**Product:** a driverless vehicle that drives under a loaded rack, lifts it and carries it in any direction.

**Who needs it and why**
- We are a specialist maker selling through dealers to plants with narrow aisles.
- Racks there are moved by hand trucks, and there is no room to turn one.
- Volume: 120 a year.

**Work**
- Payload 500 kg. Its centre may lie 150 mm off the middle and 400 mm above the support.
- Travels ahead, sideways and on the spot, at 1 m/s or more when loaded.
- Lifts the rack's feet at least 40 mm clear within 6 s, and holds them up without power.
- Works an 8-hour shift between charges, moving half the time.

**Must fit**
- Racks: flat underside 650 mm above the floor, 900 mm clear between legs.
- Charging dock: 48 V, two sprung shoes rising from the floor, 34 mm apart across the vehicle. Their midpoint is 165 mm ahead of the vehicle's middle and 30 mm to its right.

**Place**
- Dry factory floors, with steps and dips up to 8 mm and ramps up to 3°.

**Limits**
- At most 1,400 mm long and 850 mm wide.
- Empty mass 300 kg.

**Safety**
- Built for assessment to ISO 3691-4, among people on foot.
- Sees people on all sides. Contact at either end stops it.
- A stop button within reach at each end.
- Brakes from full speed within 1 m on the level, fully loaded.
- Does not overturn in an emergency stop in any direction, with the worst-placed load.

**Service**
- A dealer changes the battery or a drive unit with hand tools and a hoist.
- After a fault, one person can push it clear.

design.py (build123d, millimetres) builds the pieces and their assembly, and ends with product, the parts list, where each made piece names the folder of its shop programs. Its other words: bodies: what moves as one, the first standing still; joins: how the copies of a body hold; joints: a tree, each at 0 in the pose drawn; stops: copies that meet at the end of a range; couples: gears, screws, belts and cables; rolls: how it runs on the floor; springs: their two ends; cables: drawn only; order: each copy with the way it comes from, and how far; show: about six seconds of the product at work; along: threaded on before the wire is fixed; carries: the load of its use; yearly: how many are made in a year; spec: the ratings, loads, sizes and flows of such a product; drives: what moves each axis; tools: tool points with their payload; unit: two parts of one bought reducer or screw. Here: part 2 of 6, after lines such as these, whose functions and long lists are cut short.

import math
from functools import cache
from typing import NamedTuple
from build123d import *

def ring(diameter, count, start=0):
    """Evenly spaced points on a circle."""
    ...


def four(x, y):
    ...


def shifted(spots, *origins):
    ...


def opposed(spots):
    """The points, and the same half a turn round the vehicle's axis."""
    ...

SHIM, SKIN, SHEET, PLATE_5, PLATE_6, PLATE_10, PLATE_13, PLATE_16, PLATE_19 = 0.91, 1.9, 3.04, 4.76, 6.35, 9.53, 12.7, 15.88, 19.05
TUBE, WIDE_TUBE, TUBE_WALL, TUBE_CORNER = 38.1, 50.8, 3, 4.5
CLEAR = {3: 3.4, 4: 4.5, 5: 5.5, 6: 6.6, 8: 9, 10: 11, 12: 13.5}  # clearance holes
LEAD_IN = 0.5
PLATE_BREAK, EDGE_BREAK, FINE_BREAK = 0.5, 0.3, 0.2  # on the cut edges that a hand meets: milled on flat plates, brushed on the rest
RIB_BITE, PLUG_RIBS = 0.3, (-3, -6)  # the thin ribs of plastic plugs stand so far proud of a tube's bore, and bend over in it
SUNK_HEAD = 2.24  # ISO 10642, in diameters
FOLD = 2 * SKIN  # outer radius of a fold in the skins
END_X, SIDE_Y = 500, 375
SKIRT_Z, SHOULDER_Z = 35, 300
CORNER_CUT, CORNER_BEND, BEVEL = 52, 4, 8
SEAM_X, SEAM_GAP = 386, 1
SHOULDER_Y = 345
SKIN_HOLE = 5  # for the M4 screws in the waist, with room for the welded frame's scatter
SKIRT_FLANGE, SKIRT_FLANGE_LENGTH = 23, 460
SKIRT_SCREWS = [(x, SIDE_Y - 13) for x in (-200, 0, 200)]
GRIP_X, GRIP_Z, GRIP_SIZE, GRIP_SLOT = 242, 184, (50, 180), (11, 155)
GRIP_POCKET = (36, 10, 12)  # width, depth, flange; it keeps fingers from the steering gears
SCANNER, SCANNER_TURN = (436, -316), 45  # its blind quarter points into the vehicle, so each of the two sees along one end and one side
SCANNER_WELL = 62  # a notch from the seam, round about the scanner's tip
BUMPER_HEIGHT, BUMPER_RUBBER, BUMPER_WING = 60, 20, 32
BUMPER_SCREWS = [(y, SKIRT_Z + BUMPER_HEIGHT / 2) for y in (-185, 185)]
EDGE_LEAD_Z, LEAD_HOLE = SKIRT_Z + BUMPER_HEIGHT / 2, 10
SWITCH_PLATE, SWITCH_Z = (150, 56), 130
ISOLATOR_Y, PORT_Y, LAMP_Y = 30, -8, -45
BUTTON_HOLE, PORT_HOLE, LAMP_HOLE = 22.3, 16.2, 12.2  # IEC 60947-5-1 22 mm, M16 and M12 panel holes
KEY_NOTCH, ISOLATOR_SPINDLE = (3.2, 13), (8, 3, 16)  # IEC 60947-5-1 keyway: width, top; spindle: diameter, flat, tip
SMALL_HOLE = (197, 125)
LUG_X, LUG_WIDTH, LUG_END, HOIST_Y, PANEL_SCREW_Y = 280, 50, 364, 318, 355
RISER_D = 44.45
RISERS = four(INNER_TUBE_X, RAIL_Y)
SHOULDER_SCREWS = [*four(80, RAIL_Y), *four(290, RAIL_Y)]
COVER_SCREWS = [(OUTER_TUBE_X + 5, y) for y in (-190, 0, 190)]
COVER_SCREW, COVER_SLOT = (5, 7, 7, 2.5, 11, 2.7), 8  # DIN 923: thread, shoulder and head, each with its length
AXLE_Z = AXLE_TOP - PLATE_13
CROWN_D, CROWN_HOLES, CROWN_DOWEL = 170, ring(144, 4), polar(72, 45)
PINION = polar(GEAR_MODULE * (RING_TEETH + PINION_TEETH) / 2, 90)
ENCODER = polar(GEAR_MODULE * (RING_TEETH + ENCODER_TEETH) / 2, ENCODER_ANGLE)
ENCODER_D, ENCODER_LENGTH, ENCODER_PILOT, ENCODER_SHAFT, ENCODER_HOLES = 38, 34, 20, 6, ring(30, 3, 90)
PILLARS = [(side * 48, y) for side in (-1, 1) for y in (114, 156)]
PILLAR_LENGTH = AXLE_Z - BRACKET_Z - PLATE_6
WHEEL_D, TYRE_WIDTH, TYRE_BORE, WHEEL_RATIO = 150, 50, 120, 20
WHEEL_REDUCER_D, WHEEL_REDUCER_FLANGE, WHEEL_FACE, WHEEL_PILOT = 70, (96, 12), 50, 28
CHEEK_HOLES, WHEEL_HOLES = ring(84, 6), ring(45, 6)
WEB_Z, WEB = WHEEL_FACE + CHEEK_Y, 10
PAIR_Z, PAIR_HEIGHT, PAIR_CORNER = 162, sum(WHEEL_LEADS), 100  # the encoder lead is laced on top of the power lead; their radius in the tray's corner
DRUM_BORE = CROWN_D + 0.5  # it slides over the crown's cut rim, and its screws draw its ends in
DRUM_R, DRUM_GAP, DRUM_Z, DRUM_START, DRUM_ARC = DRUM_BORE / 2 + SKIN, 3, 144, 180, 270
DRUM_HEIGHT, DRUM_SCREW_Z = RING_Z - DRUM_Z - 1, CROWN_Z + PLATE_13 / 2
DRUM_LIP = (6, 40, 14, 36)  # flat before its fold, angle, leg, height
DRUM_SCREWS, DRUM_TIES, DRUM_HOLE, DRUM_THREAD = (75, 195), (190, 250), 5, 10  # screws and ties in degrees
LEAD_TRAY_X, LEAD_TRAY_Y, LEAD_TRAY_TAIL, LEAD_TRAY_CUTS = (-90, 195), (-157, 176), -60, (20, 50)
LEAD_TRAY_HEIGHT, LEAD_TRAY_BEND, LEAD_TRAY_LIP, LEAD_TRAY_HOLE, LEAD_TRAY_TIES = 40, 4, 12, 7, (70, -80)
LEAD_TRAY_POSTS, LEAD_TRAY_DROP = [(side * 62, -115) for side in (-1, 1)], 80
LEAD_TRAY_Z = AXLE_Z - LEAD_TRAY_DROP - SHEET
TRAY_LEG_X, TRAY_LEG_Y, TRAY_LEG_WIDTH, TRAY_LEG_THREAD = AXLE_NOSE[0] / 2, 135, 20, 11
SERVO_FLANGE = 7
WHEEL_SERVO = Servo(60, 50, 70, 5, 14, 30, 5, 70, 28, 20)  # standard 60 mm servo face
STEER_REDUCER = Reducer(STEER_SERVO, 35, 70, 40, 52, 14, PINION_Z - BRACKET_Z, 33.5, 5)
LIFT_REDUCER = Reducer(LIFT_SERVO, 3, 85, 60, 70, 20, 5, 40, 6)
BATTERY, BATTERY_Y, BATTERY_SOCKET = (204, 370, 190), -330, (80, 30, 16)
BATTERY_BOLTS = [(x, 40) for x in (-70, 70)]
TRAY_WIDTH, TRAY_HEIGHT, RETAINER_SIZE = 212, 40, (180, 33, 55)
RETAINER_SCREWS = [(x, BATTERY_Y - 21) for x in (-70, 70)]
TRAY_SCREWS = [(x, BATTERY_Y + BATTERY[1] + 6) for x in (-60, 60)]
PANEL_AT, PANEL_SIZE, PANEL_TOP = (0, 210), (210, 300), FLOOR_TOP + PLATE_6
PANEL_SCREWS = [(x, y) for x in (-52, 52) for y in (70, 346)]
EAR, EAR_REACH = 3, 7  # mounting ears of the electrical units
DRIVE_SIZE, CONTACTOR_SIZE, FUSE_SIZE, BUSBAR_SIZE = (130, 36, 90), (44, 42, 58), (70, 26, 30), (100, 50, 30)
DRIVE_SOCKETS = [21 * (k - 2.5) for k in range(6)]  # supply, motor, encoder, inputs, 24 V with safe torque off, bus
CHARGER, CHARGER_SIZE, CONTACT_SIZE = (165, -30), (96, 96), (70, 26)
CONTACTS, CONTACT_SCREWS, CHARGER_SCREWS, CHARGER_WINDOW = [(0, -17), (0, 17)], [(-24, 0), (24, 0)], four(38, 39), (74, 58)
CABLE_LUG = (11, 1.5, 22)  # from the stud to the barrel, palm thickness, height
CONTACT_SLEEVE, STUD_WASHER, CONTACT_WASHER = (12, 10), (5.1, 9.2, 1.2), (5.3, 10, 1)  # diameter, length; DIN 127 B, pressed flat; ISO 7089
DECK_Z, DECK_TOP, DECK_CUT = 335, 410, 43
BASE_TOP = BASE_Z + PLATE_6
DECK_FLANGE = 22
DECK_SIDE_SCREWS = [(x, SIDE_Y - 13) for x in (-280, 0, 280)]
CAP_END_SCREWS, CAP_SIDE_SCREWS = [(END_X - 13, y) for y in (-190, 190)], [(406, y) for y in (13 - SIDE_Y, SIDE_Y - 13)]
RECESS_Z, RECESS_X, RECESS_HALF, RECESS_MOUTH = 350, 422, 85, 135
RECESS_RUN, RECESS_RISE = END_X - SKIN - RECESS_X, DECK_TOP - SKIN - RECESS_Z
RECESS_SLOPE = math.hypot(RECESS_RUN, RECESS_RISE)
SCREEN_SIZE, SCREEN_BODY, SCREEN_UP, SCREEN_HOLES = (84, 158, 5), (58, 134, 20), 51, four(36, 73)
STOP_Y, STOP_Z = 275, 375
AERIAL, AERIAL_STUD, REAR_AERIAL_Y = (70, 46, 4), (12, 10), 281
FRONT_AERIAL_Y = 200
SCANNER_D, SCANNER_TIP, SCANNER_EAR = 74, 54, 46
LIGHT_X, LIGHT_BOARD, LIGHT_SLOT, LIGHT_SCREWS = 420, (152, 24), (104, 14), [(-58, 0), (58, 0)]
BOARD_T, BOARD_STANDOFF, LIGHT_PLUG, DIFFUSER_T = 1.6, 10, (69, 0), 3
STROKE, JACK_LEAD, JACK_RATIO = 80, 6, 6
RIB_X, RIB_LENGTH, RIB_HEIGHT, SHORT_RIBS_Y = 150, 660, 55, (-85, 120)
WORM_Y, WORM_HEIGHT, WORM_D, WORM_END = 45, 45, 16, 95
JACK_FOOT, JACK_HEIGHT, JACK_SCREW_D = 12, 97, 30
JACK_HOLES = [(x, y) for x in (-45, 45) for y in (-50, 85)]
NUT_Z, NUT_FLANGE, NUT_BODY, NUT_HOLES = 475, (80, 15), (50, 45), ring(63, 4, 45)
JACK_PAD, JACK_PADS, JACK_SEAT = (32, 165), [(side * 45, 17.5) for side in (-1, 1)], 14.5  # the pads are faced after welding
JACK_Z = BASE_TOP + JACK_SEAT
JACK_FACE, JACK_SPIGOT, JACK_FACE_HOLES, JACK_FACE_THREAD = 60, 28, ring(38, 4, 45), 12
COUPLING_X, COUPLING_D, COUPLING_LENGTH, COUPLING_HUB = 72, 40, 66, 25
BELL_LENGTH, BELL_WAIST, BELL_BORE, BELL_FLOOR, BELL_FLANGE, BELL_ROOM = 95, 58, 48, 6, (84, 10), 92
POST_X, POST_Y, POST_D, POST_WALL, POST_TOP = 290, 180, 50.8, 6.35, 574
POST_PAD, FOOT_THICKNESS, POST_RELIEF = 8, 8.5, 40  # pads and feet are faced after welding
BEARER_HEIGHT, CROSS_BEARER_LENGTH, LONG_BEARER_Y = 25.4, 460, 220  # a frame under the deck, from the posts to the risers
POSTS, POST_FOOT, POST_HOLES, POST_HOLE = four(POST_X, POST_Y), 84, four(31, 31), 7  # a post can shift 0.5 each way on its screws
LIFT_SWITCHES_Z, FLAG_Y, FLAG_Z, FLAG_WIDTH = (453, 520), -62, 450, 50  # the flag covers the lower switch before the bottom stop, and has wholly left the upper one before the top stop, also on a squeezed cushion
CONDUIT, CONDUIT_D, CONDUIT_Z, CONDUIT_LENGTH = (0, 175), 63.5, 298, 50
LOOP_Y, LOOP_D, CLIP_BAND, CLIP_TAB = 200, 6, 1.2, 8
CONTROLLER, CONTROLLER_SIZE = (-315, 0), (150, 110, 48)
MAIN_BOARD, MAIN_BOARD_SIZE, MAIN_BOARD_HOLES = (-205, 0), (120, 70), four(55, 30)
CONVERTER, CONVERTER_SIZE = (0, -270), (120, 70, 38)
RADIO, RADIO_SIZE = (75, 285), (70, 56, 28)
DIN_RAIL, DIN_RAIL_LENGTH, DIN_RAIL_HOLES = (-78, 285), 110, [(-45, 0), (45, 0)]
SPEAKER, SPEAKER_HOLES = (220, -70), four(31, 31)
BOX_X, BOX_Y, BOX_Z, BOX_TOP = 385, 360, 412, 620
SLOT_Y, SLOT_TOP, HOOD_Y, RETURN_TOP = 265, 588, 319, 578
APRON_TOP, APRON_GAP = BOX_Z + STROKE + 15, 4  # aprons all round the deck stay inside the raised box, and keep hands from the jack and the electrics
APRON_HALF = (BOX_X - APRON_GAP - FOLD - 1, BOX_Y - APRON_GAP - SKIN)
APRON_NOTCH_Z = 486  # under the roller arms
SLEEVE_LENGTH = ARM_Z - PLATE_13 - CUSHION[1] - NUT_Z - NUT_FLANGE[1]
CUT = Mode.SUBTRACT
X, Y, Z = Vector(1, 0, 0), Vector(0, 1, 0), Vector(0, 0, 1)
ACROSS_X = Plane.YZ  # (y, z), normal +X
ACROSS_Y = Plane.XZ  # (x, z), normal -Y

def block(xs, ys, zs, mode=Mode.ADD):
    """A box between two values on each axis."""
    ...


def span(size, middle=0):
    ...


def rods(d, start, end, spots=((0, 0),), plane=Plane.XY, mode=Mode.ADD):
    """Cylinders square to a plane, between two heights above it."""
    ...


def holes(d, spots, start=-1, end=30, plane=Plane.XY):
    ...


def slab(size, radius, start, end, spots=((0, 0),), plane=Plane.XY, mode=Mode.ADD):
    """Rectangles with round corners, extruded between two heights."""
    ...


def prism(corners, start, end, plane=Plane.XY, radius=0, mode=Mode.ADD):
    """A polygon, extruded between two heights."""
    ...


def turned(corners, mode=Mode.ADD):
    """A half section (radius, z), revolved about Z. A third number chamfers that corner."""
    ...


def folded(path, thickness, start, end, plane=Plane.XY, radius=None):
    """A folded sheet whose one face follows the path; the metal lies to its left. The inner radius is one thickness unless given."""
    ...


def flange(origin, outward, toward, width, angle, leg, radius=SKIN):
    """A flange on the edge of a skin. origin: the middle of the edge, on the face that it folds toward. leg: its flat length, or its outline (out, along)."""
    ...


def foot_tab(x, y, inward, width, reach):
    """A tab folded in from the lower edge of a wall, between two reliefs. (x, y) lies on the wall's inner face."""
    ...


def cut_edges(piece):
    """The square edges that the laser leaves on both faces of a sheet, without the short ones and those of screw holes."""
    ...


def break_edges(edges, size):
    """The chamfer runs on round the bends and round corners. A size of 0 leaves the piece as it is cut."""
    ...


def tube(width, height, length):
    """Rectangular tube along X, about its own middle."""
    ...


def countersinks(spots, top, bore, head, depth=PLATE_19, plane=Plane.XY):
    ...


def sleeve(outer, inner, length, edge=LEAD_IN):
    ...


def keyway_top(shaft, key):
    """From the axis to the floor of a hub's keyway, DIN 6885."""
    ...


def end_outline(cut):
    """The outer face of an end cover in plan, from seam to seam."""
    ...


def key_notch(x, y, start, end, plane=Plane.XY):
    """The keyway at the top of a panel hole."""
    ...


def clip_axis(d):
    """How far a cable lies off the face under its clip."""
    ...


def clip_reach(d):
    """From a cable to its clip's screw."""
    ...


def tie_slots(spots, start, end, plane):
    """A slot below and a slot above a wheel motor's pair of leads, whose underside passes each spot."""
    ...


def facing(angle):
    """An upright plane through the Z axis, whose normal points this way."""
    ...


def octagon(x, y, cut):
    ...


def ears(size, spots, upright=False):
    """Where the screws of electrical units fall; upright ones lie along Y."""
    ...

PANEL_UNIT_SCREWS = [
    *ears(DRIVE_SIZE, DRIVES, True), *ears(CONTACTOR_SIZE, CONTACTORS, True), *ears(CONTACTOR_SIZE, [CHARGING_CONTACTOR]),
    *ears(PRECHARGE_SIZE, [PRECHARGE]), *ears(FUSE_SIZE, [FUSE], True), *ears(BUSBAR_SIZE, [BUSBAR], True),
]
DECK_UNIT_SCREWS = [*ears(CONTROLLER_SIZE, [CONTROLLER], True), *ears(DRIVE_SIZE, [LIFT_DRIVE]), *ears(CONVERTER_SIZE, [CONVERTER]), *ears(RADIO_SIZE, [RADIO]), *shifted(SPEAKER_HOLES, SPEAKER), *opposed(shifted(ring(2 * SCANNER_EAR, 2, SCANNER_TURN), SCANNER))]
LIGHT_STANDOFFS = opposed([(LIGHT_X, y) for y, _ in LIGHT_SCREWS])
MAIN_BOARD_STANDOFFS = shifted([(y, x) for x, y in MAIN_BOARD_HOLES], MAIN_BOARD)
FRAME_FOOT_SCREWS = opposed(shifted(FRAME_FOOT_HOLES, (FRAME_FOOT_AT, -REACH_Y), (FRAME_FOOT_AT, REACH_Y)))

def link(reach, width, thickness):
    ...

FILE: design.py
def make_wheel_hub():
    half, rim, inside = TYRE_WIDTH / 2, TYRE_BORE / 2 + 0.1, 52  # 0.2 tight in the tyre's steel band
    with BuildPart() as hub:
        turned([(WHEEL_PILOT / 2, WEB_Z, LEAD_IN), (inside, WEB_Z), (inside, -half, 1), (rim, -half, 1), (rim, half), (rim + 2, half), (rim + 2, half + 2), (inside, half + 2, 1), (inside, WEB_Z + WEB), (WHEEL_PILOT / 2, WEB_Z + WEB)])
        holes(CLEAR[6], WHEEL_HOLES)
    return hub.part


def make_tyre():
    half = TYRE_WIDTH / 2
    with BuildPart() as tyre:
        turned([(TYRE_BORE / 2, -half), (WHEEL_D / 2, -half, 3), (WHEEL_D / 2, half, 3), (TYRE_BORE / 2, half)])
    return tyre.part


def make_steering_bracket():
    with BuildPart() as bracket:
        prism([(60, 100), (60, 164), (-60, 164), (-118, 100), (-112, 62), (-76, 58), (-40, 100)], 0, PLATE_6, radius=8)
        holes(STEER_REDUCER.pilot + 0.2, [PINION])
        holes(CLEAR[5], shifted(ring(STEER_REDUCER.circle, 4, 45), PINION))
        holes(ENCODER_PILOT + 0.2, [ENCODER])
        holes(CLEAR[3], shifted(ENCODER_HOLES, ENCODER))
        holes(CLEAR[6], PILLARS)
    return bracket.part


def make_pillar():
    with BuildPart() as pillar:
        sleeve(15.5, CLEAR[6], PILLAR_LENGTH)
    return pillar.part


def make_angle_encoder():
    with BuildPart() as encoder:
        turned([(0, -ENCODER_LENGTH), (ENCODER_D / 2, -ENCODER_LENGTH, 2), (ENCODER_D / 2, 0), (ENCODER_PILOT / 2, 0), (ENCODER_PILOT / 2, 4), (0, 4)])
        rods(10, -ENCODER_D / 2 - 6, -15, [(0, -24)], ACROSS_X)  # cable gland
        holes(3, ENCODER_HOLES, -7, 0)
        holes(ENCODER_SHAFT + 0.05, [(0, 0)], -15.1, 5)
    return encoder.part


def make_encoder_shaft():
    with BuildPart() as shaft:
        rods(ENCODER_SHAFT - 0.02, -15, 31)
        block((ENCODER_SHAFT / 2 - 0.5, ENCODER_SHAFT), span(10), (16, 31), CUT)  # flat for the set screw
    return shaft.part


def make_lead_drum(edge=EDGE_BREAK):
    """A band round the fork's crown, on which the wheel motor's leads wind. They come out through its gap, over a lip that is folded in."""
    flat, turn, leg, height = DRUM_LIP
    with BuildPart() as drum:
        with BuildSketch(ACROSS_Y.rotated((0, 0, DRUM_START))):
            with Locations((DRUM_BORE / 2, 0)):
                Rectangle(SKIN, DRUM_HEIGHT, align=Align.MIN)
        revolve(axis=Axis.Z, revolution_arc=DRUM_ARC)
        block((-DRUM_R, SKIN - DRUM_R), (0, flat / 2), (0, DRUM_HEIGHT))
        block((-DRUM_R, SKIN - DRUM_R), (0, flat), (0, height))
        flange((SKIN - DRUM_R, flat, height / 2), Y, X, height, turn, leg)
        break_edges(cut_edges(drum).filter_by(Plane.XY), edge)
        for angle in DRUM_SCREWS:
            holes(DRUM_HOLE, [(0, DRUM_SCREW_Z - DRUM_Z)], 0, CROWN_D, facing(angle))
        for angle in DRUM_TIES:
            tie_slots([(0, PAIR_Z - DRUM_Z)], 0, CROWN_D, facing(angle))
    return drum.part


def make_lead_tray(edge=EDGE_BREAK):
    """It hangs under the rocker. The leads' loop unrolls along its walls, and its floor keeps the loop off the wheel motor."""
    (back, wall), (tail, nose), (cut, nose_cut), fold = LEAD_TRAY_X, LEAD_TRAY_Y, LEAD_TRAY_CUTS, LEAD_TRAY_BEND + SHEET
    x, y, leg, lip, height = wall - fold, tail + fold, TRAY_LEG_X + fold, back - fold, LEAD_TRAY_HEIGHT
    eye, half = AXLE_Z + PLATE_13 / 2 - LEAD_TRAY_Z, TRAY_LEG_WIDTH / 2
    crank = [(nose - half, height), (TRAY_LEG_Y, eye - half), (TRAY_LEG_Y, eye + half)]
    with BuildPart() as tray:
        prism([(back, y), (x - cut, y), (x, y + cut), (x, nose - nose_cut), (x - nose_cut, nose), (leg, nose), (leg, 0), (0, LEAD_TRAY_TAIL), (back, LEAD_TRAY_TAIL)], 0, SHEET)
        holes(2 * (DRUM_R + DRUM_GAP), [(0, 0)])
        folded([(x - fold, 0), (wall, 0), (wall, height)], SHEET, nose_cut - nose, -y - cut, ACROSS_Y, LEAD_TRAY_BEND)
        folded([(tail, height), (tail, 0), (y + fold, 0)], SHEET, back, x - cut, ACROSS_X, LEAD_TRAY_BEND)
        folded([(lip - LEAD_TRAY_LIP, tail - LEAD_TRAY_LIP), (lip, tail), (back, tail)], SHEET, fold + SHEET, height, radius=LEAD_TRAY_BEND)  # the leads leave over this lip
        folded([(TRAY_LEG_X, height), (TRAY_LEG_X, 0), (leg + fold, 0)], SHEET, -nose, TRAY_LEG_WIDTH - nose, ACROSS_Y, LEAD_TRAY_BEND)
        prism([*shifted(crank, (half, 0)), *shifted(crank[::-1], (-half, 0))], TRAY_LEG_X, TRAY_LEG_X + SHEET, ACROSS_X)
        holes(LEAD_TRAY_HOLE, LEAD_TRAY_POSTS)
        holes(LEAD_TRAY_HOLE, [(TRAY_LEG_Y, eye)], TRAY_LEG_X, leg, ACROSS_X)
        tie_slots([(tie, PAIR_Z - LEAD_TRAY_Z) for tie in LEAD_TRAY_TIES], -y, -tail, ACROSS_Y)
        break_edges(cut_edges(tray).filter_by(Plane.XY), edge)
    return tray.part


# ======== Servo motors and reducers: bought; the seat is z = 0 and the shaft points along +Z


def servo_section(servo, start, end):
    """The body's corners are cut back, so that a key reaches the flange screws."""
    half = servo.flange / 2
    prism(octagon(half, half, round(0.31 * servo.flange)), start, end)


def servo_sockets(servo):
    """The middles of the power and the encoder socket; their cables leave toward the flange."""
    return (10, servo.flange / 2 + 7, 10 - servo.stator), (-10, servo.flange / 2 + 7, -servo.stator - servo.brake - servo.encoder / 2)


@cache
def make_servo_stator(servo):
    with BuildPart() as stator:
        slab((servo.flange, servo.flange), 4, -SERVO_FLANGE, 0)
        rods(servo.pilot - 0.02, 0, 3)
        servo_section(servo, -servo.stator, -SERVO_FLANGE)
        x, y, z = servo_sockets(servo)[0]
        block(span(16, x), (y - 12, y + 6), span(16, z))
        holes(CLEAR[servo.screw], ring(servo.circle, 4, 45), -SERVO_FLANGE, 0)
        holes(servo.flange / 2 + 1, [(0, 0)], 7.9 - servo.stator, -11.9)
        holes(servo.shaft + 0.04, [(0, 0)], -servo.stator, 3)
    return stator.part


@cache
def make_servo_rotor(servo):
    with BuildPart() as rotor:
        rods(servo.shaft - 0.02, -servo.stator - servo.brake - 6, servo.shaft_length)
        rods(servo.flange / 2, 8 - servo.stator, -12)  # magnets
        block((0, keyway_top(servo.shaft, servo.key) - 0.3), span(servo.key - 0.02), (6, servo.shaft_length - 2))
    return rotor.part


@cache
def make_servo_brake(servo):
    with BuildPart() as brake:
        servo_section(servo, -servo.stator - servo.brake, -servo.stator)
        holes(servo.shaft + 0.5, [(0, 0)], -servo.stator - servo.brake, 0)
    return brake.part


@cache
def make_servo_encoder(servo):
    front = -servo.stator - servo.brake
    with BuildPart() as encoder:
        servo_section(servo, front - servo.encoder, front)
        chamfer(encoder.edges().group_by(Axis.Z)[0], 2)
        x, y, z = servo_sockets(servo)[1]
        block(span(14, x), (y - 12, y + 4), span(14, z))
        holes(servo.shaft + 2, [(0, 0)], front - 8, front)
    return encoder.part


def motor_seat(servo, z):
    """The pilot, the screw holes and the room for the input hub in a reducer's back."""
    holes(servo.pilot, [(0, 0)], z, z + 3.5)
    holes(servo.shaft + 14.2, [(0, 0)], z, z + servo.shaft_length + 3)
    holes(servo.screw, ring(servo.circle, 4, 45), z, z + 11)


@cache
def make_reducer_input(servo):
    """The sun gear's keyed hub; z = 0 is the motor's seat."""
    with BuildPart() as hub:
        rods(servo.shaft + 14, 4, servo.shaft_length + 2.9)
        holes(servo.shaft, [(0, 0)], 4, servo.shaft_length + 0.5)
        block((0, keyway_top(servo.shaft, servo.key)), span(servo.key), (4, servo.shaft_length), CUT)
    return hub.part


def carrier_start(reducer):
    return reducer.motor.shaft_length + 3 - reducer.length


@cache
def make_reducer_case(reducer):
    size, adapter = reducer.motor.flange, 26 - reducer.length
    with BuildPart() as case:
        slab((size, size), 4, -reducer.length, adapter)
        rods(size, adapter, 0)
        rods(reducer.pilot - 0.03, 0, 3)
        motor_seat(reducer.motor, -reducer.length)
        holes(reducer.pilot + 0.1, [(0, 0)], carrier_start(reducer), -12.9)
        holes(reducer.shaft + 3.05, [(0, 0)], -13, 3)
        holes(reducer.motor.screw, ring(reducer.circle, 4, 45), -12, 0)
    return case.part


@cache
def make_reducer_output(reducer):
    with BuildPart() as output:
        rods(reducer.pilot, carrier_start(reducer) + 0.1, -13)  # planet carrier
        rods(reducer.shaft + 3, -13, reducer.collar)
        rods(reducer.shaft - 0.02, reducer.collar, reducer.tip)
        block((0, keyway_top(reducer.shaft, reducer.key) - 0.3), span(reducer.key - 0.02), (reducer.collar + 2, reducer.tip - 2))
        holes(5, [(0, 0)], reducer.tip - 13, reducer.tip)
    return output.part


WHEEL_CARRIER_Z = WHEEL_SERVO.shaft_length + 3 - WHEEL_REDUCER_FLANGE[1]


def make_wheel_reducer_case():
    flange_d, back = WHEEL_REDUCER_FLANGE[0], -WHEEL_REDUCER_FLANGE[1]
    with BuildPart() as case:
        rods(flange_d, back, 0)
        rods(WHEEL_REDUCER_D - 0.02, 0, WHEEL_FACE - 6)
        holes(CLEAR[6], CHEEK_HOLES, back, 0)
        motor_seat(WHEEL_SERVO, back)
        holes(60.05, [(0, 0)], WHEEL_CARRIER_Z, WHEEL_FACE)
        holes(64.05, [(0, 0)], WHEEL_CARRIER_Z + 4.9, WHEEL_CARRIER_Z + 15.1)  # wheel bearing
    return case.part


def make_wheel_reducer_output():
    with BuildPart() as output:
        rods(60, WHEEL_CARRIER_Z + 0.1, WHEEL_FACE)
        rods(64, WHEEL_CARRIER_Z + 5, WHEEL_CARRIER_Z + 15)
        rods(WHEEL_PILOT - 0.02, WHEEL_FACE, WHEEL_FACE + 6)
        holes(6, WHEEL_HOLES, WHEEL_FACE - 12, WHEEL_FACE)
    return output.part


# ======== Battery and power electrics


def make_battery_tray():
    half, back = TRAY_WIDTH / 2, TRAY_SCREWS[0][1] + 9
    with BuildPart() as tray:
        folded([(-half, TRAY_HEIGHT), (-half, 0), (half, 0), (half, TRAY_HEIGHT)], SKIN, -back, RETAINER_SIZE[1] - BATTERY_Y, ACROSS_Y)
        holes(CLEAR[5], RETAINER_SCREWS)
        holes(CLEAR[6], TRAY_SCREWS)
    return tray.part


def make_battery_retainer():
    width, foot, height = RETAINER_SIZE
    with BuildPart() as retainer:
        folded([(-foot, 0), (0, 0), (0, height)], SHEET, *span(width), ACROSS_X)
        holes(CLEAR[5], shifted(RETAINER_SCREWS, (0, -BATTERY_Y)))
        holes(CLEAR[6], BATTERY_BOLTS, -1, 10, ACROSS_Y)
    return retainer.part


def make_battery():
    width, length, height = BATTERY
    with BuildPart() as battery:
        slab((width, height), 4, -length, 0, [(0, height / 2)], ACROSS_Y)
        block(span(120), (-24, 0), span(14, 130))  # handle
        block(span(100), (-16, 0), span(14, 130), CUT)
        block(span(BATTERY_SOCKET[0]), (4, BATTERY_SOCKET[1]), (height, height + BATTERY_SOCKET[2]))  # power and bus socket, at the handle's end
        holes(6, BATTERY_BOLTS, -12, 0, ACROSS_Y)
    return battery.part


def make_electrical_plate():
    """It shuts a window in the floor, and gives off the drives' heat there."""
    with BuildPart() as plate:
        slab(PANEL_SIZE, 6, 0, PLATE_6)
        middle = (-PANEL_AT[0], -PANEL_AT[1])
        holes(CLEAR[5], shifted(PANEL_SCREWS, middle))
        holes(4, shifted(PANEL_UNIT_SCREWS, middle))
    return plate.part


def casing(size, screw=4):
    """The case of an electrical unit, with an ear at each end."""
    slab(size, 3, 0, size[2])
    slab((size[0] + 4 * EAR_REACH, min(size[1] - 8, 24)), 3, 0, EAR)
    holes(CLEAR[screw], ears(size, [(0, 0)]))


@cache
def make_servo_drive():
    length, width, height = DRIVE_SIZE
    with BuildPart() as drive:
        casing(DRIVE_SIZE)
        slab((6, 12), 1, 10, height, [(x, width / 2) for x in range(-55, 56, 10)], mode=CUT)  # cooling fins
        slab((18, 20), 1, height, height + 10, [(x, -3) for x in DRIVE_SOCKETS])
    return drive.part


@cache
def make_contactor():
    top = CONTACTOR_SIZE[2]
    with BuildPart() as contactor:
        casing(CONTACTOR_SIZE)
        slab((14, 24), 4, top, top + 12, [(-12, -5), (12, -5)])  # main terminals, each with a tab for a thin lead
        slab((10, 8), 1, top, top + 8, [(0, 15)])  # socket of the coil and the mirror contact
    return contactor.part


def make_unit(size, sockets):
    """An electrical unit with one row of sockets."""
    with BuildPart() as unit:
        casing(size)
        slab((12, 14), 1, size[2], size[2] + 8, [(x, 0) for x in sockets])
    return unit.part


def make_fuse_holder():
    with BuildPart() as holder:
        casing(FUSE_SIZE)
        slab((16, 22), 3, FUSE_SIZE[2], FUSE_SIZE[2] + 8, [(-25, 0), (25, 0)])
    return holder.part


BUSBAR_SOCKETS = [(x, y) for y in (-16, 0, 16) for x in range(-40, 41, 20)]


def make_distribution_block():
    with BuildPart() as busbar:
        casing(BUSBAR_SIZE)
        slab((14, 14), 2, BUSBAR_SIZE[2], BUSBAR_SIZE[2] + 8, BUSBAR_SOCKETS)
    return busbar.part


def make_charging_block():
    with BuildPart() as insulator:
        slab(CHARGER_SIZE, 8, 0, PLATE_6)
        holes(CLEAR[5], CHARGER_SCREWS)
        holes(CLEAR[5], shifted(CONTACT_SCREWS, *CONTACTS))
        holes(CONTACT_SLEEVE[0] + 1, CONTACTS)
    return insulator.part


def make_charging_contact():
    """The dock's sprung shoes rise against it. Two screws hold it to the block, and the one between them is its terminal."""
    with BuildPart() as contact:
        slab(CONTACT_SIZE, 6, 0, PLATE_5)
        countersinks([(0, 0), *CONTACT_SCREWS], PLATE_5, CLEAR[5], 5 * SUNK_HEAD)
    return contact.part


def make_contact_sleeve():
    """It stands free in the block and well proud of it, so the stud clamps only metal: copper, sleeve and lug."""
    with BuildPart() as contact:
        sleeve(CONTACT_SLEEVE[0], CLEAR[5], CONTACT_SLEEVE[1], 0.3)
    return contact.part


def make_cable_lug():
    reach, palm, height = CABLE_LUG
    with BuildPart() as lug:
        link(reach, 10, palm)
        rods(7, 0, height, [(reach, 0)])
        holes(5.3, [(0, 0)])
    return lug.part


# ======== Lower covers; z = 0 is their lower edge, and X and Y are the vehicle's

COVER_HEIGHT = SHOULDER_Z - SKIRT_Z
SWITCH_HOLES = [(ISOLATOR_Y, BUTTON_HOLE), (PORT_Y, PORT_HOLE), (LAMP_Y, LAMP_HOLE)]


def make_side_panel(edge=EDGE_BREAK):
    with BuildPart() as panel:
        folded([(SIDE_Y, 0), (SIDE_Y, COVER_HEIGHT - BEVEL), (SIDE_Y - BEVEL, COVER_HEIGHT), (SHOULDER_Y + SEAM_GAP / 2, COVER_HEIGHT)], SKIN, -SEAM_X, SEAM_X, ACROSS_X)
        foot_tab(0, SIDE_Y - SKIN, -Y, SKIRT_FLANGE_LENGTH, SKIRT_FLANGE)
        slab(GRIP_SIZE, 6, -SIDE_Y - 1, 5 - SIDE_Y, [(GRIP_X, GRIP_Z - SKIRT_Z)], ACROSS_Y, CUT)
        holes(CLEAR[5], SKIRT_SCREWS)
        holes(SKIN_HOLE, [(side * LUG_X, PANEL_SCREW_Y) for side in (-1, 1)], COVER_HEIGHT - 5, COVER_HEIGHT)
        break_edges(cut_edges(panel), edge)
    return panel.part


def make_grip_plate(edge=EDGE_BREAK):
    with BuildPart() as plate:
        slab((GRIP_SIZE[0] + 28, GRIP_SIZE[1] + 24), 6, 0, SKIN)
        with BuildSketch():
            SlotOverall(GRIP_SLOT[1], GRIP_SLOT[0], rotation=90)
        extrude(amount=SKIN, mode=CUT)
        break_edges(cut_edges(plate).filter_by_position(Axis.X, *span(GRIP_SIZE[0])), edge)
    return plate.part


def make_grip_pocket():
    half, depth, rim = GRIP_POCKET[0] / 2, GRIP_POCKET[1] - SKIN, GRIP_POCKET[0] / 2 + GRIP_POCKET[2]
    with BuildPart() as pocket:
        folded([(-rim, 0), (-half, 0), (depth - half, depth), (half - depth, depth), (half, 0), (rim, 0)], SKIN, *span(GRIP_SIZE[1]), ACROSS_Y)
    return pocket.part


def end_cover_wall():
    folded(end_outline(CORNER_CUT), SKIN, 0, COVER_HEIGHT - BEVEL - SKIN * math.sqrt(0.5), radius=CORNER_BEND)
    holes(CLEAR[6], shifted(BUMPER_SCREWS, (0, -SKIRT_Z)), END_X - 5, END_X, ACROSS_X)
    holes(LEAD_HOLE, [(0, EDGE_LEAD_Z - SKIRT_Z)], END_X - 5, END_X, ACROSS_X)


def make_front_cover(edge=EDGE_BREAK):
    with BuildPart() as cover:
        end_cover_wall()
        break_edges(cut_edges(cover), edge)
    return cover.part


def make_rear_cover(edge=EDGE_BREAK):
    with BuildPart() as cover:
        end_cover_wall()
        for y, d in SWITCH_HOLES:
            holes(d, [(-y, SWITCH_Z - SKIRT_Z)], END_X - 5, END_X, ACROSS_X)
        key_notch(-ISOLATOR_Y, SWITCH_Z - SKIRT_Z, END_X - 5, END_X, ACROSS_X)
        holes(7, [(-SMALL_HOLE[0], SMALL_HOLE[1] - SKIRT_Z)], END_X - 5, END_X, ACROSS_X)
        break_edges(cut_edges(cover), edge)
    return cover.part

def make_cover_top(edge=EDGE_BREAK):
    """The lid of an end cover; its five bevelled edges are welded to the wall and dressed."""
    mitre = math.tan(math.radians(22.5))
    inset, leg = BEVEL + FOLD * mitre, BEVEL * math.sqrt(2) - FOLD * mitre
    x, y, cut, seam = END_X - inset, SIDE_Y - inset, CORNER_CUT - inset * (1 - mitre), SEAM_X + SEAM_GAP
    corners = [Vector(*p) for p in ((seam, -y), (x - cut, -y), (x, cut - y), (x, y - cut), (x - cut, y), (seam, y))]
    with BuildPart() as top:
        prism(corners, 0, SKIN)
        for a, b in zip(corners, corners[1:]):
            half, way = (b - a).length / 2 - 0.4, (b - a).normalized()
            flare_a, flare_b = (0 if corner.X == seam else 3.4 for corner in (a, b))
            flange((a + b) / 2, way.cross(Z), -Z, 2 * half, 45, [(0, -half), (leg, -half - flare_b), (leg, half + flare_a), (0, half)])
        holes(SCANNER_WELL, [SCANNER], 0, SKIN)
        block((seam, SCANNER[0]), span(SCANNER_WELL, SCANNER[1]), (0, SKIN), CUT)
        with BuildSketch():  # it slides under the heads of its screws, which stay in the frame
            with Locations(*((seam, y) for _, y in COVER_SCREWS)):
                SlotCenterToCenter(2 * (COVER_SCREWS[0][0] + 1 - seam), COVER_SLOT)
                Rectangle(COVER_SLOT + 2, COVER_SLOT + 2, rotation=45)
        extrude(amount=SKIN, mode=CUT)
        break_edges(cut_edges(top), edge)
    return top.part


def make_cover_screw():
    d, length, shoulder_d, shoulder, head_d, head = COVER_SCREW
    top = shoulder + head
    with BuildPart() as screw:
        turned([(0, -length), (d / 2, -length), (d / 2, 0), (shoulder_d / 2, 0), (shoulder_d / 2, shoulder), (head_d / 2, shoulder), (head_d / 2, top, LEAD_IN), (0, top)])
        block(span(head_d), span(1.2), (top - 1.3, top), CUT)
    return screw.part


def make_shoulder_sheet():
    with BuildPart() as sheet:
        slab((2 * SEAM_X, 2 * SHOULDER_Y), 2, 0, SKIN)
        holes(RISER_D + 8, RISERS)
        holes(CONDUIT_D + 6, [CONDUIT])
        holes(CLEAR[12], four(LUG_X, HOIST_Y))
        holes(SKIN_HOLE, SHOULDER_SCREWS)
    return sheet.part


def bumper_outline(proud):
    """The end's outline, so far outside the cover, with a wing on each cut corner."""
    x, y = END_X + proud, SIDE_Y - CORNER_CUT + proud * math.tan(math.radians(22.5))
    wing = BUMPER_WING + proud * math.tan(math.radians(22.5)) * math.sqrt(0.5)
    return [(x - wing, -y - wing), (x, -y), (x, y), (x - wing, y + wing)]


BUMPER_HOLES = shifted(BUMPER_SCREWS, (0, -SKIRT_Z))


def make_bumper_carrier():
    with BuildPart() as carrier:
        folded(bumper_outline(SHEET), SHEET, 0, BUMPER_HEIGHT, radius=CORNER_BEND)
        holes(CLEAR[6], BUMPER_HOLES, END_X, END_X + 5, ACROSS_X)
        holes(LEAD_HOLE, [(0, EDGE_LEAD_Z - SKIRT_Z)], END_X, END_X + 5, ACROSS_X)
    return carrier.part


EDGE_SPOUT_X = END_X - 12


def make_safety_edge():
    with BuildPart() as edge:
        folded(bumper_outline(SHEET + BUMPER_RUBBER), BUMPER_RUBBER, 0, BUMPER_HEIGHT, radius=CORNER_BEND + SHEET)
        holes(13, BUMPER_HOLES, END_X, END_X + 30, ACROSS_X)
        rods(LEAD_HOLE - 0.5, EDGE_SPOUT_X, END_X + SHEET, [(0, EDGE_LEAD_Z - SKIRT_Z)], ACROSS_X)  # cable spout
    return edge.part


def make_switch_plate():
    with BuildPart() as plate:
        slab(SWITCH_PLATE, 3, 0, SKIN)
        for y, d in SWITCH_HOLES:
            holes(d, [(-y, 0)])
        key_notch(-ISOLATOR_Y, 0, 0, SKIN)
    return plate.part


# Panel units: z = 0 is the panel's front face


ISOLATOR_BACK, ISOLATOR_NECK, ISOLATOR_POLE = -2 * SKIN - 42, 5, 12


def make_isolator_body():
    with BuildPart() as body:
        slab((44, 44), 6, ISOLATOR_BACK, -2 * SKIN)
        rods(22, -2 * SKIN, ISOLATOR_NECK)
        block(span(KEY_NOTCH[0] - 0.3), (0, KEY_NOTCH[1] - 0.4), (-2 * SKIN, -0.3))  # its key keeps it from turning
        rods(13, ISOLATOR_BACK - 12, ISOLATOR_BACK, four(ISOLATOR_POLE, ISOLATOR_POLE))  # M8 terminals of its two poles
        holes(ISOLATOR_SPINDLE[0] + 0.05, [(0, 0)], -20.1, ISOLATOR_NECK)
    return body.part


def make_isolator_spindle():
    d, flat, tip = ISOLATOR_SPINDLE
    with BuildPart() as spindle:
        rods(d, -20, tip)
        block((flat, d), span(d), (ISOLATOR_NECK + 1, tip), CUT)
    return spindle.part


def make_isolator_knob():
    d, flat, tip = ISOLATOR_SPINDLE
    under = ISOLATOR_NECK + 1
    with BuildPart() as knob:
        turned([(16, 0.5), (18, 0.5), (18, 12, 2), (0, 12), (0, under), (16, under)])  # its skirt hides the nut
        slab((10, 32), 4, 12, 26)
        holes(d, [(0, 0)], under, tip)
        block((flat, d / 2 + 0.5), span(d), (under, tip))
    return knob.part


def make_service_port():
    with BuildPart() as port:
        turned([(0, -18), (8, -18), (8, 0), (9.5, 0), (9.5, 4, 1), (6, 4), (6, -4), (0, -4)])
    return port.part


def make_lamp_bezel():
    with BuildPart() as bezel:
        turned([(0, -24), (6, -24), (6, 0), (7, 0), (7, 2), (0, 2)])
    return bezel.part


def make_lamp_lens():
    with BuildPart() as lens:
        turned([(0, 2), (4, 2), (4, 3.5, 1), (0, 3.5)])
    return lens.part


@cache
def make_aerial():
    with BuildPart() as aerial:
        slab(AERIAL, 2, 0, AERIAL[2])
        chamfer(aerial.edges().group_by(Axis.Z)[-1], 1)
        rods(AERIAL_STUD[0], -AERIAL_STUD[1], 0)  # its lead leaves through the stud
    return aerial.part


def make_stop_body():
    with BuildPart() as body:
        turned([(0, -13), (11, -13), (11, 0), (14.75, 0), (14.75, 11, 1), (9.15, 11), (9.15, 5), (0, 5)])
    return body.part


def make_stop_head():
    with BuildPart() as head:
        rods(40, 20, 39)
        fillet(head.edges().group_by(Axis.Z)[-1], 9.5)
        rods(18.2, 10, 20)
    return head.part


def make_stop_contacts():
    with BuildPart() as contacts:
        slab((29.5, 29.5), 2, -19, -13)
        slab((9.7, 38), 1, -47, -19, [(-5, 0), (5, 0)])
    return contacts.part


# ======== Deck


def make_deck_plate():
    with BuildPart() as plate:
        prism(octagon(END_X - 4, SIDE_Y - 4, DECK_CUT), 0, PLATE_6, radius=6)
        holes(SCANNER_D + 1, opposed([SCANNER]))
        holes(CONDUIT_D + 0.3, [CONDUIT])
        slab(LIGHT_SLOT[::-1], 5, 0, PLATE_6, opposed([(LIGHT_X, 0)]), mode=CUT)
        holes(9, shifted([(0, 0), *ring(36, 6)], SPEAKER))
        holes(CLEAR[12], [*RISERS, *JACK_HOLES])  # the drill and tap of the jack's pads run out here
        holes(CLEAR[6], shifted(POST_HOLES, *POSTS))  # and those of the posts' pads here
        holes(6, FRAME_FOOT_SCREWS)
        holes(5, opposed([*DECK_SIDE_SCREWS, *CAP_END_SCREWS, *CAP_SIDE_SCREWS]))
        holes(4, [*DECK_UNIT_SCREWS, *shifted(DIN_RAIL_HOLES, DIN_RAIL)])
        holes(3, [*LIGHT_STANDOFFS, *MAIN_BOARD_STANDOFFS])
    return plate.part


def make_jack_pad(thickness=JACK_SEAT):
    with BuildPart() as pad:
        slab(JACK_PAD, 4, 0, thickness)
        holes(12, [(0, y - JACK_PADS[0][1]) for x, y in JACK_HOLES if x > 0])
    return pad.part


def make_post_pad(thickness=POST_PAD):
    with BuildPart() as pad:
        slab((POST_FOOT, POST_FOOT), 8, 0, thickness)
        holes(POST_D, [(0, 0)])
        holes(6, POST_HOLES)
    return pad.part


def make_cross_bearer():
    with BuildPart() as bearer:
        tube(WIDE_TUBE, BEARER_HEIGHT, CROSS_BEARER_LENGTH)
    return bearer.part


def make_long_bearer():
    with BuildPart() as bearer:
        block(span(2 * POST_X - WIDE_TUBE), (0, BEARER_HEIGHT), (0, PLATE_10))
    return bearer.part


def cross_rib():
    half = RIB_LENGTH / 2
    prism([(-half, 0), (half, 0), (half, 15), (half - 130, RIB_HEIGHT), (130 - half, RIB_HEIGHT), (-half, 15)], 0, PLATE_10)


def make_cross_rib():
    with BuildPart() as rib:
        cross_rib()
        holes(4, [(LOOP_Y - clip_reach(LOOP_D), PLATE_10 / 2)], 10 - RIB_HEIGHT, -RIB_HEIGHT, ACROSS_Y)  # for the cable clip
    return rib.part


def make_motor_rib():
    """It arches over the bell housing and doesn't touch it."""
    height = JACK_SEAT + WORM_HEIGHT
    top = height + BELL_ROOM / 2 + 20
    with BuildPart() as rib:
        cross_rib()
        prism(shifted([(-105, RIB_HEIGHT), (105, RIB_HEIGHT), (35, top), (-35, top)], (WORM_Y, 0)), 0, PLATE_10)
        holes(BELL_ROOM, [(WORM_Y, height)])
    return rib.part


SHORT_RIB_LENGTH = 2 * RIB_X - PLATE_10


def make_short_rib():
    with BuildPart() as rib:
        block(span(SHORT_RIB_LENGTH), (0, RIB_HEIGHT), (0, PLATE_6))
    return rib.part


def make_switch_rib():
    with BuildPart() as rib:
        block(span(SHORT_RIB_LENGTH), (0, RIB_HEIGHT), (0, PLATE_6))
        slab((40, 2 * (LIFT_SWITCHES_Z[1] + 20 - BASE_TOP - RIB_HEIGHT)), 8, 0, PLATE_6, [(0, RIB_HEIGHT)])
        block(span(50), (0, -200), (0, PLATE_6), CUT)
        holes(12, [(0, z - BASE_TOP) for z in LIFT_SWITCHES_Z])
    return rib.part


def make_conduit():
    with BuildPart() as conduit:
        rods(CONDUIT_D, 0, CONDUIT_LENGTH)
        holes(CONDUIT_D - 2 * TUBE_WALL, [(0, 0)], 0, CONDUIT_LENGTH)
    return conduit.part


def make_conduit_bush():
    bore = CONDUIT_D / 2 - TUBE_WALL
    with BuildPart() as bush:
        turned([(bore - 1.8, -8), (bore - RIB_BITE, -8, LEAD_IN), (bore - RIB_BITE, 0), (CONDUIT_D / 2, 0), (CONDUIT_D / 2, 2), (bore - 1.8, 2, 1.2)])
        for z in PLUG_RIBS:
            turned([(bore - 1, z - 0.8), (bore + RIB_BITE, z - 0.8), (bore + RIB_BITE, z), (bore - 1, z)])
    return bush.part


DECK_HEIGHT, APRON_LEG = DECK_TOP - DECK_Z, APRON_TOP - DECK_TOP - SKIN


def make_deck_side(edge=EDGE_BREAK):
    with BuildPart() as side:
        folded([(SIDE_Y - DECK_FLANGE, 0), (SIDE_Y, 0), (SIDE_Y, DECK_HEIGHT), (BOX_Y - APRON_GAP, DECK_HEIGHT)], SKIN, -SEAM_X, SEAM_X, ACROSS_X)
        flange((0, BOX_Y - APRON_GAP, DECK_HEIGHT), -Y, Z, 2 * APRON_HALF[0], 90, APRON_LEG)  # apron
        holes(CLEAR[5], DECK_SIDE_SCREWS)
        break_edges(cut_edges(side), edge)
    return side.part


def cap_wall(aerial_y):
    folded(end_outline(DECK_CUT), SKIN, 0, DECK_HEIGHT - SKIN, radius=CORNER_BEND)
    for _, y in CAP_END_SCREWS:
        foot_tab(END_X - SKIN, y, -X, 60, DECK_FLANGE - 2)
    for x, y in CAP_SIDE_SCREWS:
        foot_tab(x, math.copysign(SIDE_Y - SKIN, y), Y * -math.copysign(1, y), 26, DECK_FLANGE - 2)
    holes(CLEAR[5], [*CAP_END_SCREWS, *CAP_SIDE_SCREWS])
    holes(BUTTON_HOLE, [(STOP_Y, STOP_Z - DECK_Z)], END_X - 5, END_X, ACROSS_X)
    holes(LAMP_HOLE, [(aerial_y, STOP_Z - DECK_Z)], END_X - 5, END_X, ACROSS_X)


def make_front_cap(edge=EDGE_BREAK):
    with BuildPart() as cap:
        cap_wall(FRONT_AERIAL_Y)
        break_edges(cut_edges(cap).filter_by_position(Axis.Z, -SKIN, DECK_HEIGHT - FOLD), edge)
    return cap.part


def make_rear_cap(edge=EDGE_BREAK):
    low, high = RECESS_Z - DECK_Z, DECK_HEIGHT - SKIN
    with BuildPart() as cap:
        cap_wall(-REAR_AERIAL_Y)
        prism([(-RECESS_HALF, low), (RECESS_HALF, low), (RECESS_MOUTH, high), (-RECESS_MOUTH, high)], END_X - 5, END_X, ACROSS_X, mode=CUT)
        break_edges(cut_edges(cap).filter_by_position(Axis.Z, -SKIN, DECK_HEIGHT - FOLD), edge)
    return cap.part


def cap_top():
    with BuildSketch() as outline:
        Polygon(*end_outline(DECK_CUT), align=None)
        fillet(outline.vertices().filter_by_position(Axis.X, SEAM_X + 10, END_X), CORNER_BEND + SKIN)
    extrude(outline.sketch, SKIN)
    block((BOX_X - APRON_GAP, SEAM_X + SEAM_GAP), span(2 * APRON_HALF[1]), (0, SKIN))
    flange((BOX_X - APRON_GAP, 0, SKIN), -X, Z, 2 * APRON_HALF[1], 90, APRON_LEG)  # apron
    for side in (-1, 1):
        block((0, BOX_X), (side * (SLOT_Y + 1), side * (HOOD_Y - 1)), (APRON_NOTCH_Z - DECK_TOP + SKIN, APRON_TOP), CUT)


def make_front_cap_top(edge=EDGE_BREAK):
    with BuildPart() as top:
        cap_top()
        break_edges(cut_edges(top).filter_by_position(Axis.Z, SKIN / 2, APRON_TOP), edge)
    return top.part


def make_rear_cap_top(edge=EDGE_BREAK):
    inside = END_X - SKIN
    with BuildPart() as top:
        cap_top()
        prism([(RECESS_X, -RECESS_HALF), (inside, -RECESS_MOUTH), (END_X, -RECESS_MOUTH), (END_X, RECESS_MOUTH), (inside, RECESS_MOUTH), (RECESS_X, RECESS_HALF)], 0, SKIN, mode=CUT)
        break_edges(cut_edges(top).filter_by_position(Axis.Z, SKIN / 2, APRON_TOP), edge)
    return top.part


def make_screen_recess(edge=FINE_BREAK):
    """The screen's slope, with X running up it from its lower edge, and a three-cornered wing on each side."""
    tip_up = RECESS_RISE**2 / RECESS_SLOPE
    tip_out, tip_side = RECESS_RISE * RECESS_RUN / RECESS_SLOPE, RECESS_MOUTH - RECESS_HALF
    angle = math.atan2(tip_out, tip_side)
    setback, half = SKIN * math.tan(angle / 2), RECESS_SLOPE / 2 - 0.2
    with BuildPart() as recess:
        block(span(2 * half, RECESS_SLOPE / 2), span(2 * (RECESS_HALF - setback)), (-SKIN, 0))
        for side in (-1, 1):
            tip = (math.hypot(tip_out, tip_side) - setback - 1, side * (RECESS_SLOPE / 2 - tip_up))
            flange((RECESS_SLOPE / 2, side * (RECESS_HALF - setback), 0), Y * side, Z, 2 * half, math.degrees(angle), [(0, 0.6 - half), tip, (0, half - 0.6)])
        slab((SCREEN_BODY[0] + 1, SCREEN_BODY[1] + 1), 2, -SKIN, 0, [(SCREEN_UP, 0)], mode=CUT)
        holes(CLEAR[3], shifted(SCREEN_HOLES, (SCREEN_UP, 0)), -5, 0)
        break_edges(cut_edges(recess), edge)
    return recess.part


def make_screen():
    with BuildPart() as screen:
        slab(SCREEN_SIZE, 4, 0, SCREEN_SIZE[2])
        slab(SCREEN_BODY, 2, -SCREEN_BODY[2], 0)
        slab((SCREEN_SIZE[0] - 10, SCREEN_SIZE[1] - 22), 1, SCREEN_SIZE[2] - 1, SCREEN_SIZE[2], mode=CUT)
        holes(3, SCREEN_HOLES, 0, SCREEN_SIZE[2] - 0.4)
    return screen.part


def make_screen_glass():
    with BuildPart() as glass:
        slab((SCREEN_SIZE[0] - 10, SCREEN_SIZE[1] - 22), 1, SCREEN_SIZE[2] - 1, SCREEN_SIZE[2])
    return glass.part


def make_scanner():
    """It hangs upside down; z = 0 is the top of the deck plate. The end cover slides out under its tip."""
    tip = SHOULDER_Z + 1 - BASE_TOP
    with BuildPart() as scanner:
        turned([(0, tip), (SCANNER_TIP / 2, tip, 2), (SCANNER_D / 2, -14), (SCANNER_D / 2, 0), (39, 0), (39, 48, 3), (0, 48)])
        block(span(50), (0, 42), (0, 44))
        slab((2 * (SCANNER_EAR + EAR_REACH), 20), 4, 0, EAR)
        rods(14, -52, -42, [(0, 28)], ACROSS_Y)  # system plug
        holes(CLEAR[4], ring(2 * SCANNER_EAR, 2))
    return scanner.part


def make_light_board():
    with BuildPart() as board:
        block(span(LIGHT_BOARD[0]), span(LIGHT_BOARD[1]), (0, BOARD_T))
        holes(3.2, LIGHT_SCREWS)
    return board.part


def make_diffuser():
    with BuildPart() as diffuser:
        slab((LIGHT_SLOT[0] + 20, LIGHT_SLOT[1] + 20), 6, 0, DIFFUSER_T)
    return diffuser.part


# ======== Controls on the deck

CONTROLLER_SOCKETS = [(x, y) for y in (-32, 0, 32) for x in (-56, -28, 0, 28, 56)]
SAFETY_SIZE = (90, 100, 108)
SAFETY_SOCKETS = [(x, y) for y in (-36, -12, 12, 36) for x in range(-32, 33, 16)]


def make_main_board():
    with BuildPart() as board:
        block(span(MAIN_BOARD_SIZE[0]), span(MAIN_BOARD_SIZE[1]), (0, BOARD_T))
        holes(3.2, MAIN_BOARD_HOLES)
    return board.part


def make_controller():
    with BuildPart() as controller:
        casing(CONTROLLER_SIZE)
        slab((20, 14), 1, CONTROLLER_SIZE[2], CONTROLLER_SIZE[2] + 8, CONTROLLER_SOCKETS)
    return controller.part


def make_converter():
    with BuildPart() as converter:
        casing(CONVERTER_SIZE)
        slab((76, 4), 1, CONVERTER_SIZE[2] - 8, CONVERTER_SIZE[2], [(0, y) for y in range(-28, 29, 8)], mode=CUT)  # cooling fins
        slab((14, 30), 1, CONVERTER_SIZE[2], CONVERTER_SIZE[2] + 8, [(-50, 0), (50, 0)])
    return converter.part


def make_radio():
    with BuildPart() as radio:
        casing(RADIO_SIZE)
        rods(9, RADIO_SIZE[2], RADIO_SIZE[2] + 8, [(24, -16), (24, 16)])  # aerial sockets
        slab((16, 16), 1, RADIO_SIZE[2], RADIO_SIZE[2] + 8, [(-20, 0)])
    return radio.part


def make_din_rail():  # EN 60715, 35 x 7.5
    side = [(13.5, 0), (13.5, 6.5), (17.5, 6.5), (17.5, 7.5), (12.5, 7.5), (12.5, 1)]
    with BuildPart() as rail:
        prism([*side, *((-y, z) for y, z in reversed(side))], *span(DIN_RAIL_LENGTH), ACROSS_X)
        holes(CLEAR[4], DIN_RAIL_HOLES)
    return rail.part


def make_safety_controller():
    with BuildPart() as controller:
        slab(SAFETY_SIZE, 2, 3, SAFETY_SIZE[2])
        block(span(SAFETY_SIZE[0]), span(35), (6.5, 7.5), CUT)  # its clip grips the rail's lips
        block(span(SAFETY_SIZE[0]), span(32), (0, 6.5), CUT)
        slab((12, 14), 1, SAFETY_SIZE[2], SAFETY_SIZE[2] + 8, SAFETY_SOCKETS)
    return controller.part


def make_speaker():
    with BuildPart() as speaker:
        slab((76, 76), 6, 0, EAR)
        turned([(0, 0), (33, 0), (33, 14), (20, 26), (20, 38), (0, 38)])
        turned([(0, 0), (29, 0), (8, 14), (0, 14)], CUT)
        holes(CLEAR[4], SPEAKER_HOLES)
    return speaker.part


# ======== Lift drive and guides

WORM_AXIS = [(WORM_Y, WORM_HEIGHT)]


def make_jack_case():
    with BuildPart() as case:
        slab((120, JACK_PAD[1]), 10, 0, JACK_FOOT, [(0, JACK_PADS[0][1])])
        turned([(0, 0), (54, 0), (54, 76, 6), (32, 80), (32, JACK_HEIGHT, 2), (0, JACK_HEIGHT)])
        rods(52, -JACK_FACE, JACK_FACE, WORM_AXIS, ACROSS_X)
        rods(JACK_SPIGOT - 0.03, JACK_FACE, JACK_FACE + 4, WORM_AXIS, ACROSS_X)  # the spigot for a motor flange
        holes(5, shifted(JACK_FACE_HOLES, *WORM_AXIS), JACK_FACE - JACK_FACE_THREAD, JACK_FACE, ACROSS_X)
        holes(14, JACK_HOLES, 0, JACK_FOOT)
        holes(JACK_SCREW_D + 0.05, [(0, 0)], 15, JACK_HEIGHT)
        holes(72, [(0, 0)], WORM_HEIGHT - 12.1, WORM_HEIGHT + 12.1)
        holes(WORM_D + 0.03, WORM_AXIS, -55, WORM_END, ACROSS_X)
        holes(22, WORM_AXIS, -30.1, 30.1, ACROSS_X)
    return case.part


def make_jack_screw():
    end = NUT_Z + NUT_BODY[1] + STROKE - JACK_Z
    with BuildPart() as screw:
        rods(JACK_SCREW_D, 16, end)
        rods(69, WORM_HEIGHT - 12, WORM_HEIGHT + 12)  # worm wheel, on thrust bearings
        rods(40, end, end + 6)  # the collar that stops the nut
    return screw.part


def make_jack_worm():
    """Along Z, from the jack's middle."""
    with BuildPart() as worm:
        rods(WORM_D - 0.02, -54, WORM_END)
        rods(20, -30, 30)
        block((0, keyway_top(WORM_D, 5) - 0.3), span(4.98), (COUPLING_X + 2, WORM_END - 2))
    return worm.part


def make_jack_nut():
    with BuildPart() as nut:
        rods(NUT_FLANGE[0], 0, NUT_FLANGE[1])
        rods(NUT_BODY[0] - 0.05, 0, NUT_BODY[1])
        holes(JACK_SCREW_D + 0.1, [(0, 0)], 0, NUT_BODY[1])
        holes(6, NUT_HOLES, 0, NUT_FLANGE[1])
    return nut.part


def make_coupling():
    rim, near, far = COUPLING_D / 2, COUPLING_HUB, COUPLING_LENGTH - COUPLING_HUB
    tip = JACK_FACE + BELL_LENGTH - LIFT_REDUCER.tip - COUPLING_X
    with BuildPart() as coupling:
        turned([(0, 0), (rim, 0, 1), (rim, near), (rim - 1, near), (rim - 1, far), (rim, far), (rim, COUPLING_LENGTH, 1), (0, COUPLING_LENGTH)])
        for shaft, key, ends in ((WORM_D, 5, (0, WORM_END - COUPLING_X)), (LIFT_REDUCER.shaft, LIFT_REDUCER.key, (tip - 0.5, COUPLING_LENGTH))):
            holes(shaft, [(0, 0)], *ends)
            block((0, keyway_top(shaft, key)), span(key), ends, CUT)
    return coupling.part


def make_bell_housing():
    """z = 0 is the jack's face. Its two pilots are bored in one chucking, and hold the reducer in line with the worm."""
    spigot, waist, bore, rim, pilot = (d / 2 for d in (JACK_SPIGOT, BELL_WAIST, BELL_BORE, BELL_FLANGE[0], LIFT_REDUCER.pilot))
    neck, step = BELL_LENGTH - BELL_FLANGE[1], BELL_LENGTH - 4
    hubs = [COUPLING_X - JACK_FACE + z for z in (COUPLING_HUB / 2, COUPLING_LENGTH - COUPLING_HUB / 2)]
    with BuildPart() as housing:
        turned([(spigot, 0, LEAD_IN), (waist, 0, LEAD_IN), (waist, neck), (rim, neck), (rim, BELL_LENGTH, LEAD_IN), (pilot, BELL_LENGTH, LEAD_IN), (pilot, step), (bore, step), (bore, BELL_FLOOR), (spigot, BELL_FLOOR)])
        holes(CLEAR[5], JACK_FACE_HOLES, 0, BELL_FLOOR)
        holes(CLEAR[6], ring(LIFT_REDUCER.circle, 4, 45), neck, BELL_LENGTH)
        holes(8, [(0, z) for z in hubs], -waist, 0, ACROSS_Y)  # a key reaches the coupling's set screws
    return housing.part


@cache
def make_cable_clip(d):
    """Drawn closed; the cable runs along Y."""
    axis, reach = clip_axis(d), clip_reach(d)
    with BuildPart() as clip:
        rods(2 * axis, -5, 5, [(0, axis)], ACROSS_Y)
        block((0, reach + 5), span(10), (0, 2 * CLIP_BAND))
        holes(d, [(0, axis)], -5, 5, ACROSS_Y)
        holes(4.4, [(reach, 0)])
    return clip.part


def make_nut_sleeve():
    with BuildPart() as nut_sleeve:
        sleeve(75.5, NUT_BODY[0], SLEEVE_LENGTH)
        holes(CLEAR[6], NUT_HOLES, 0, SLEEVE_LENGTH)
    return nut_sleeve.part
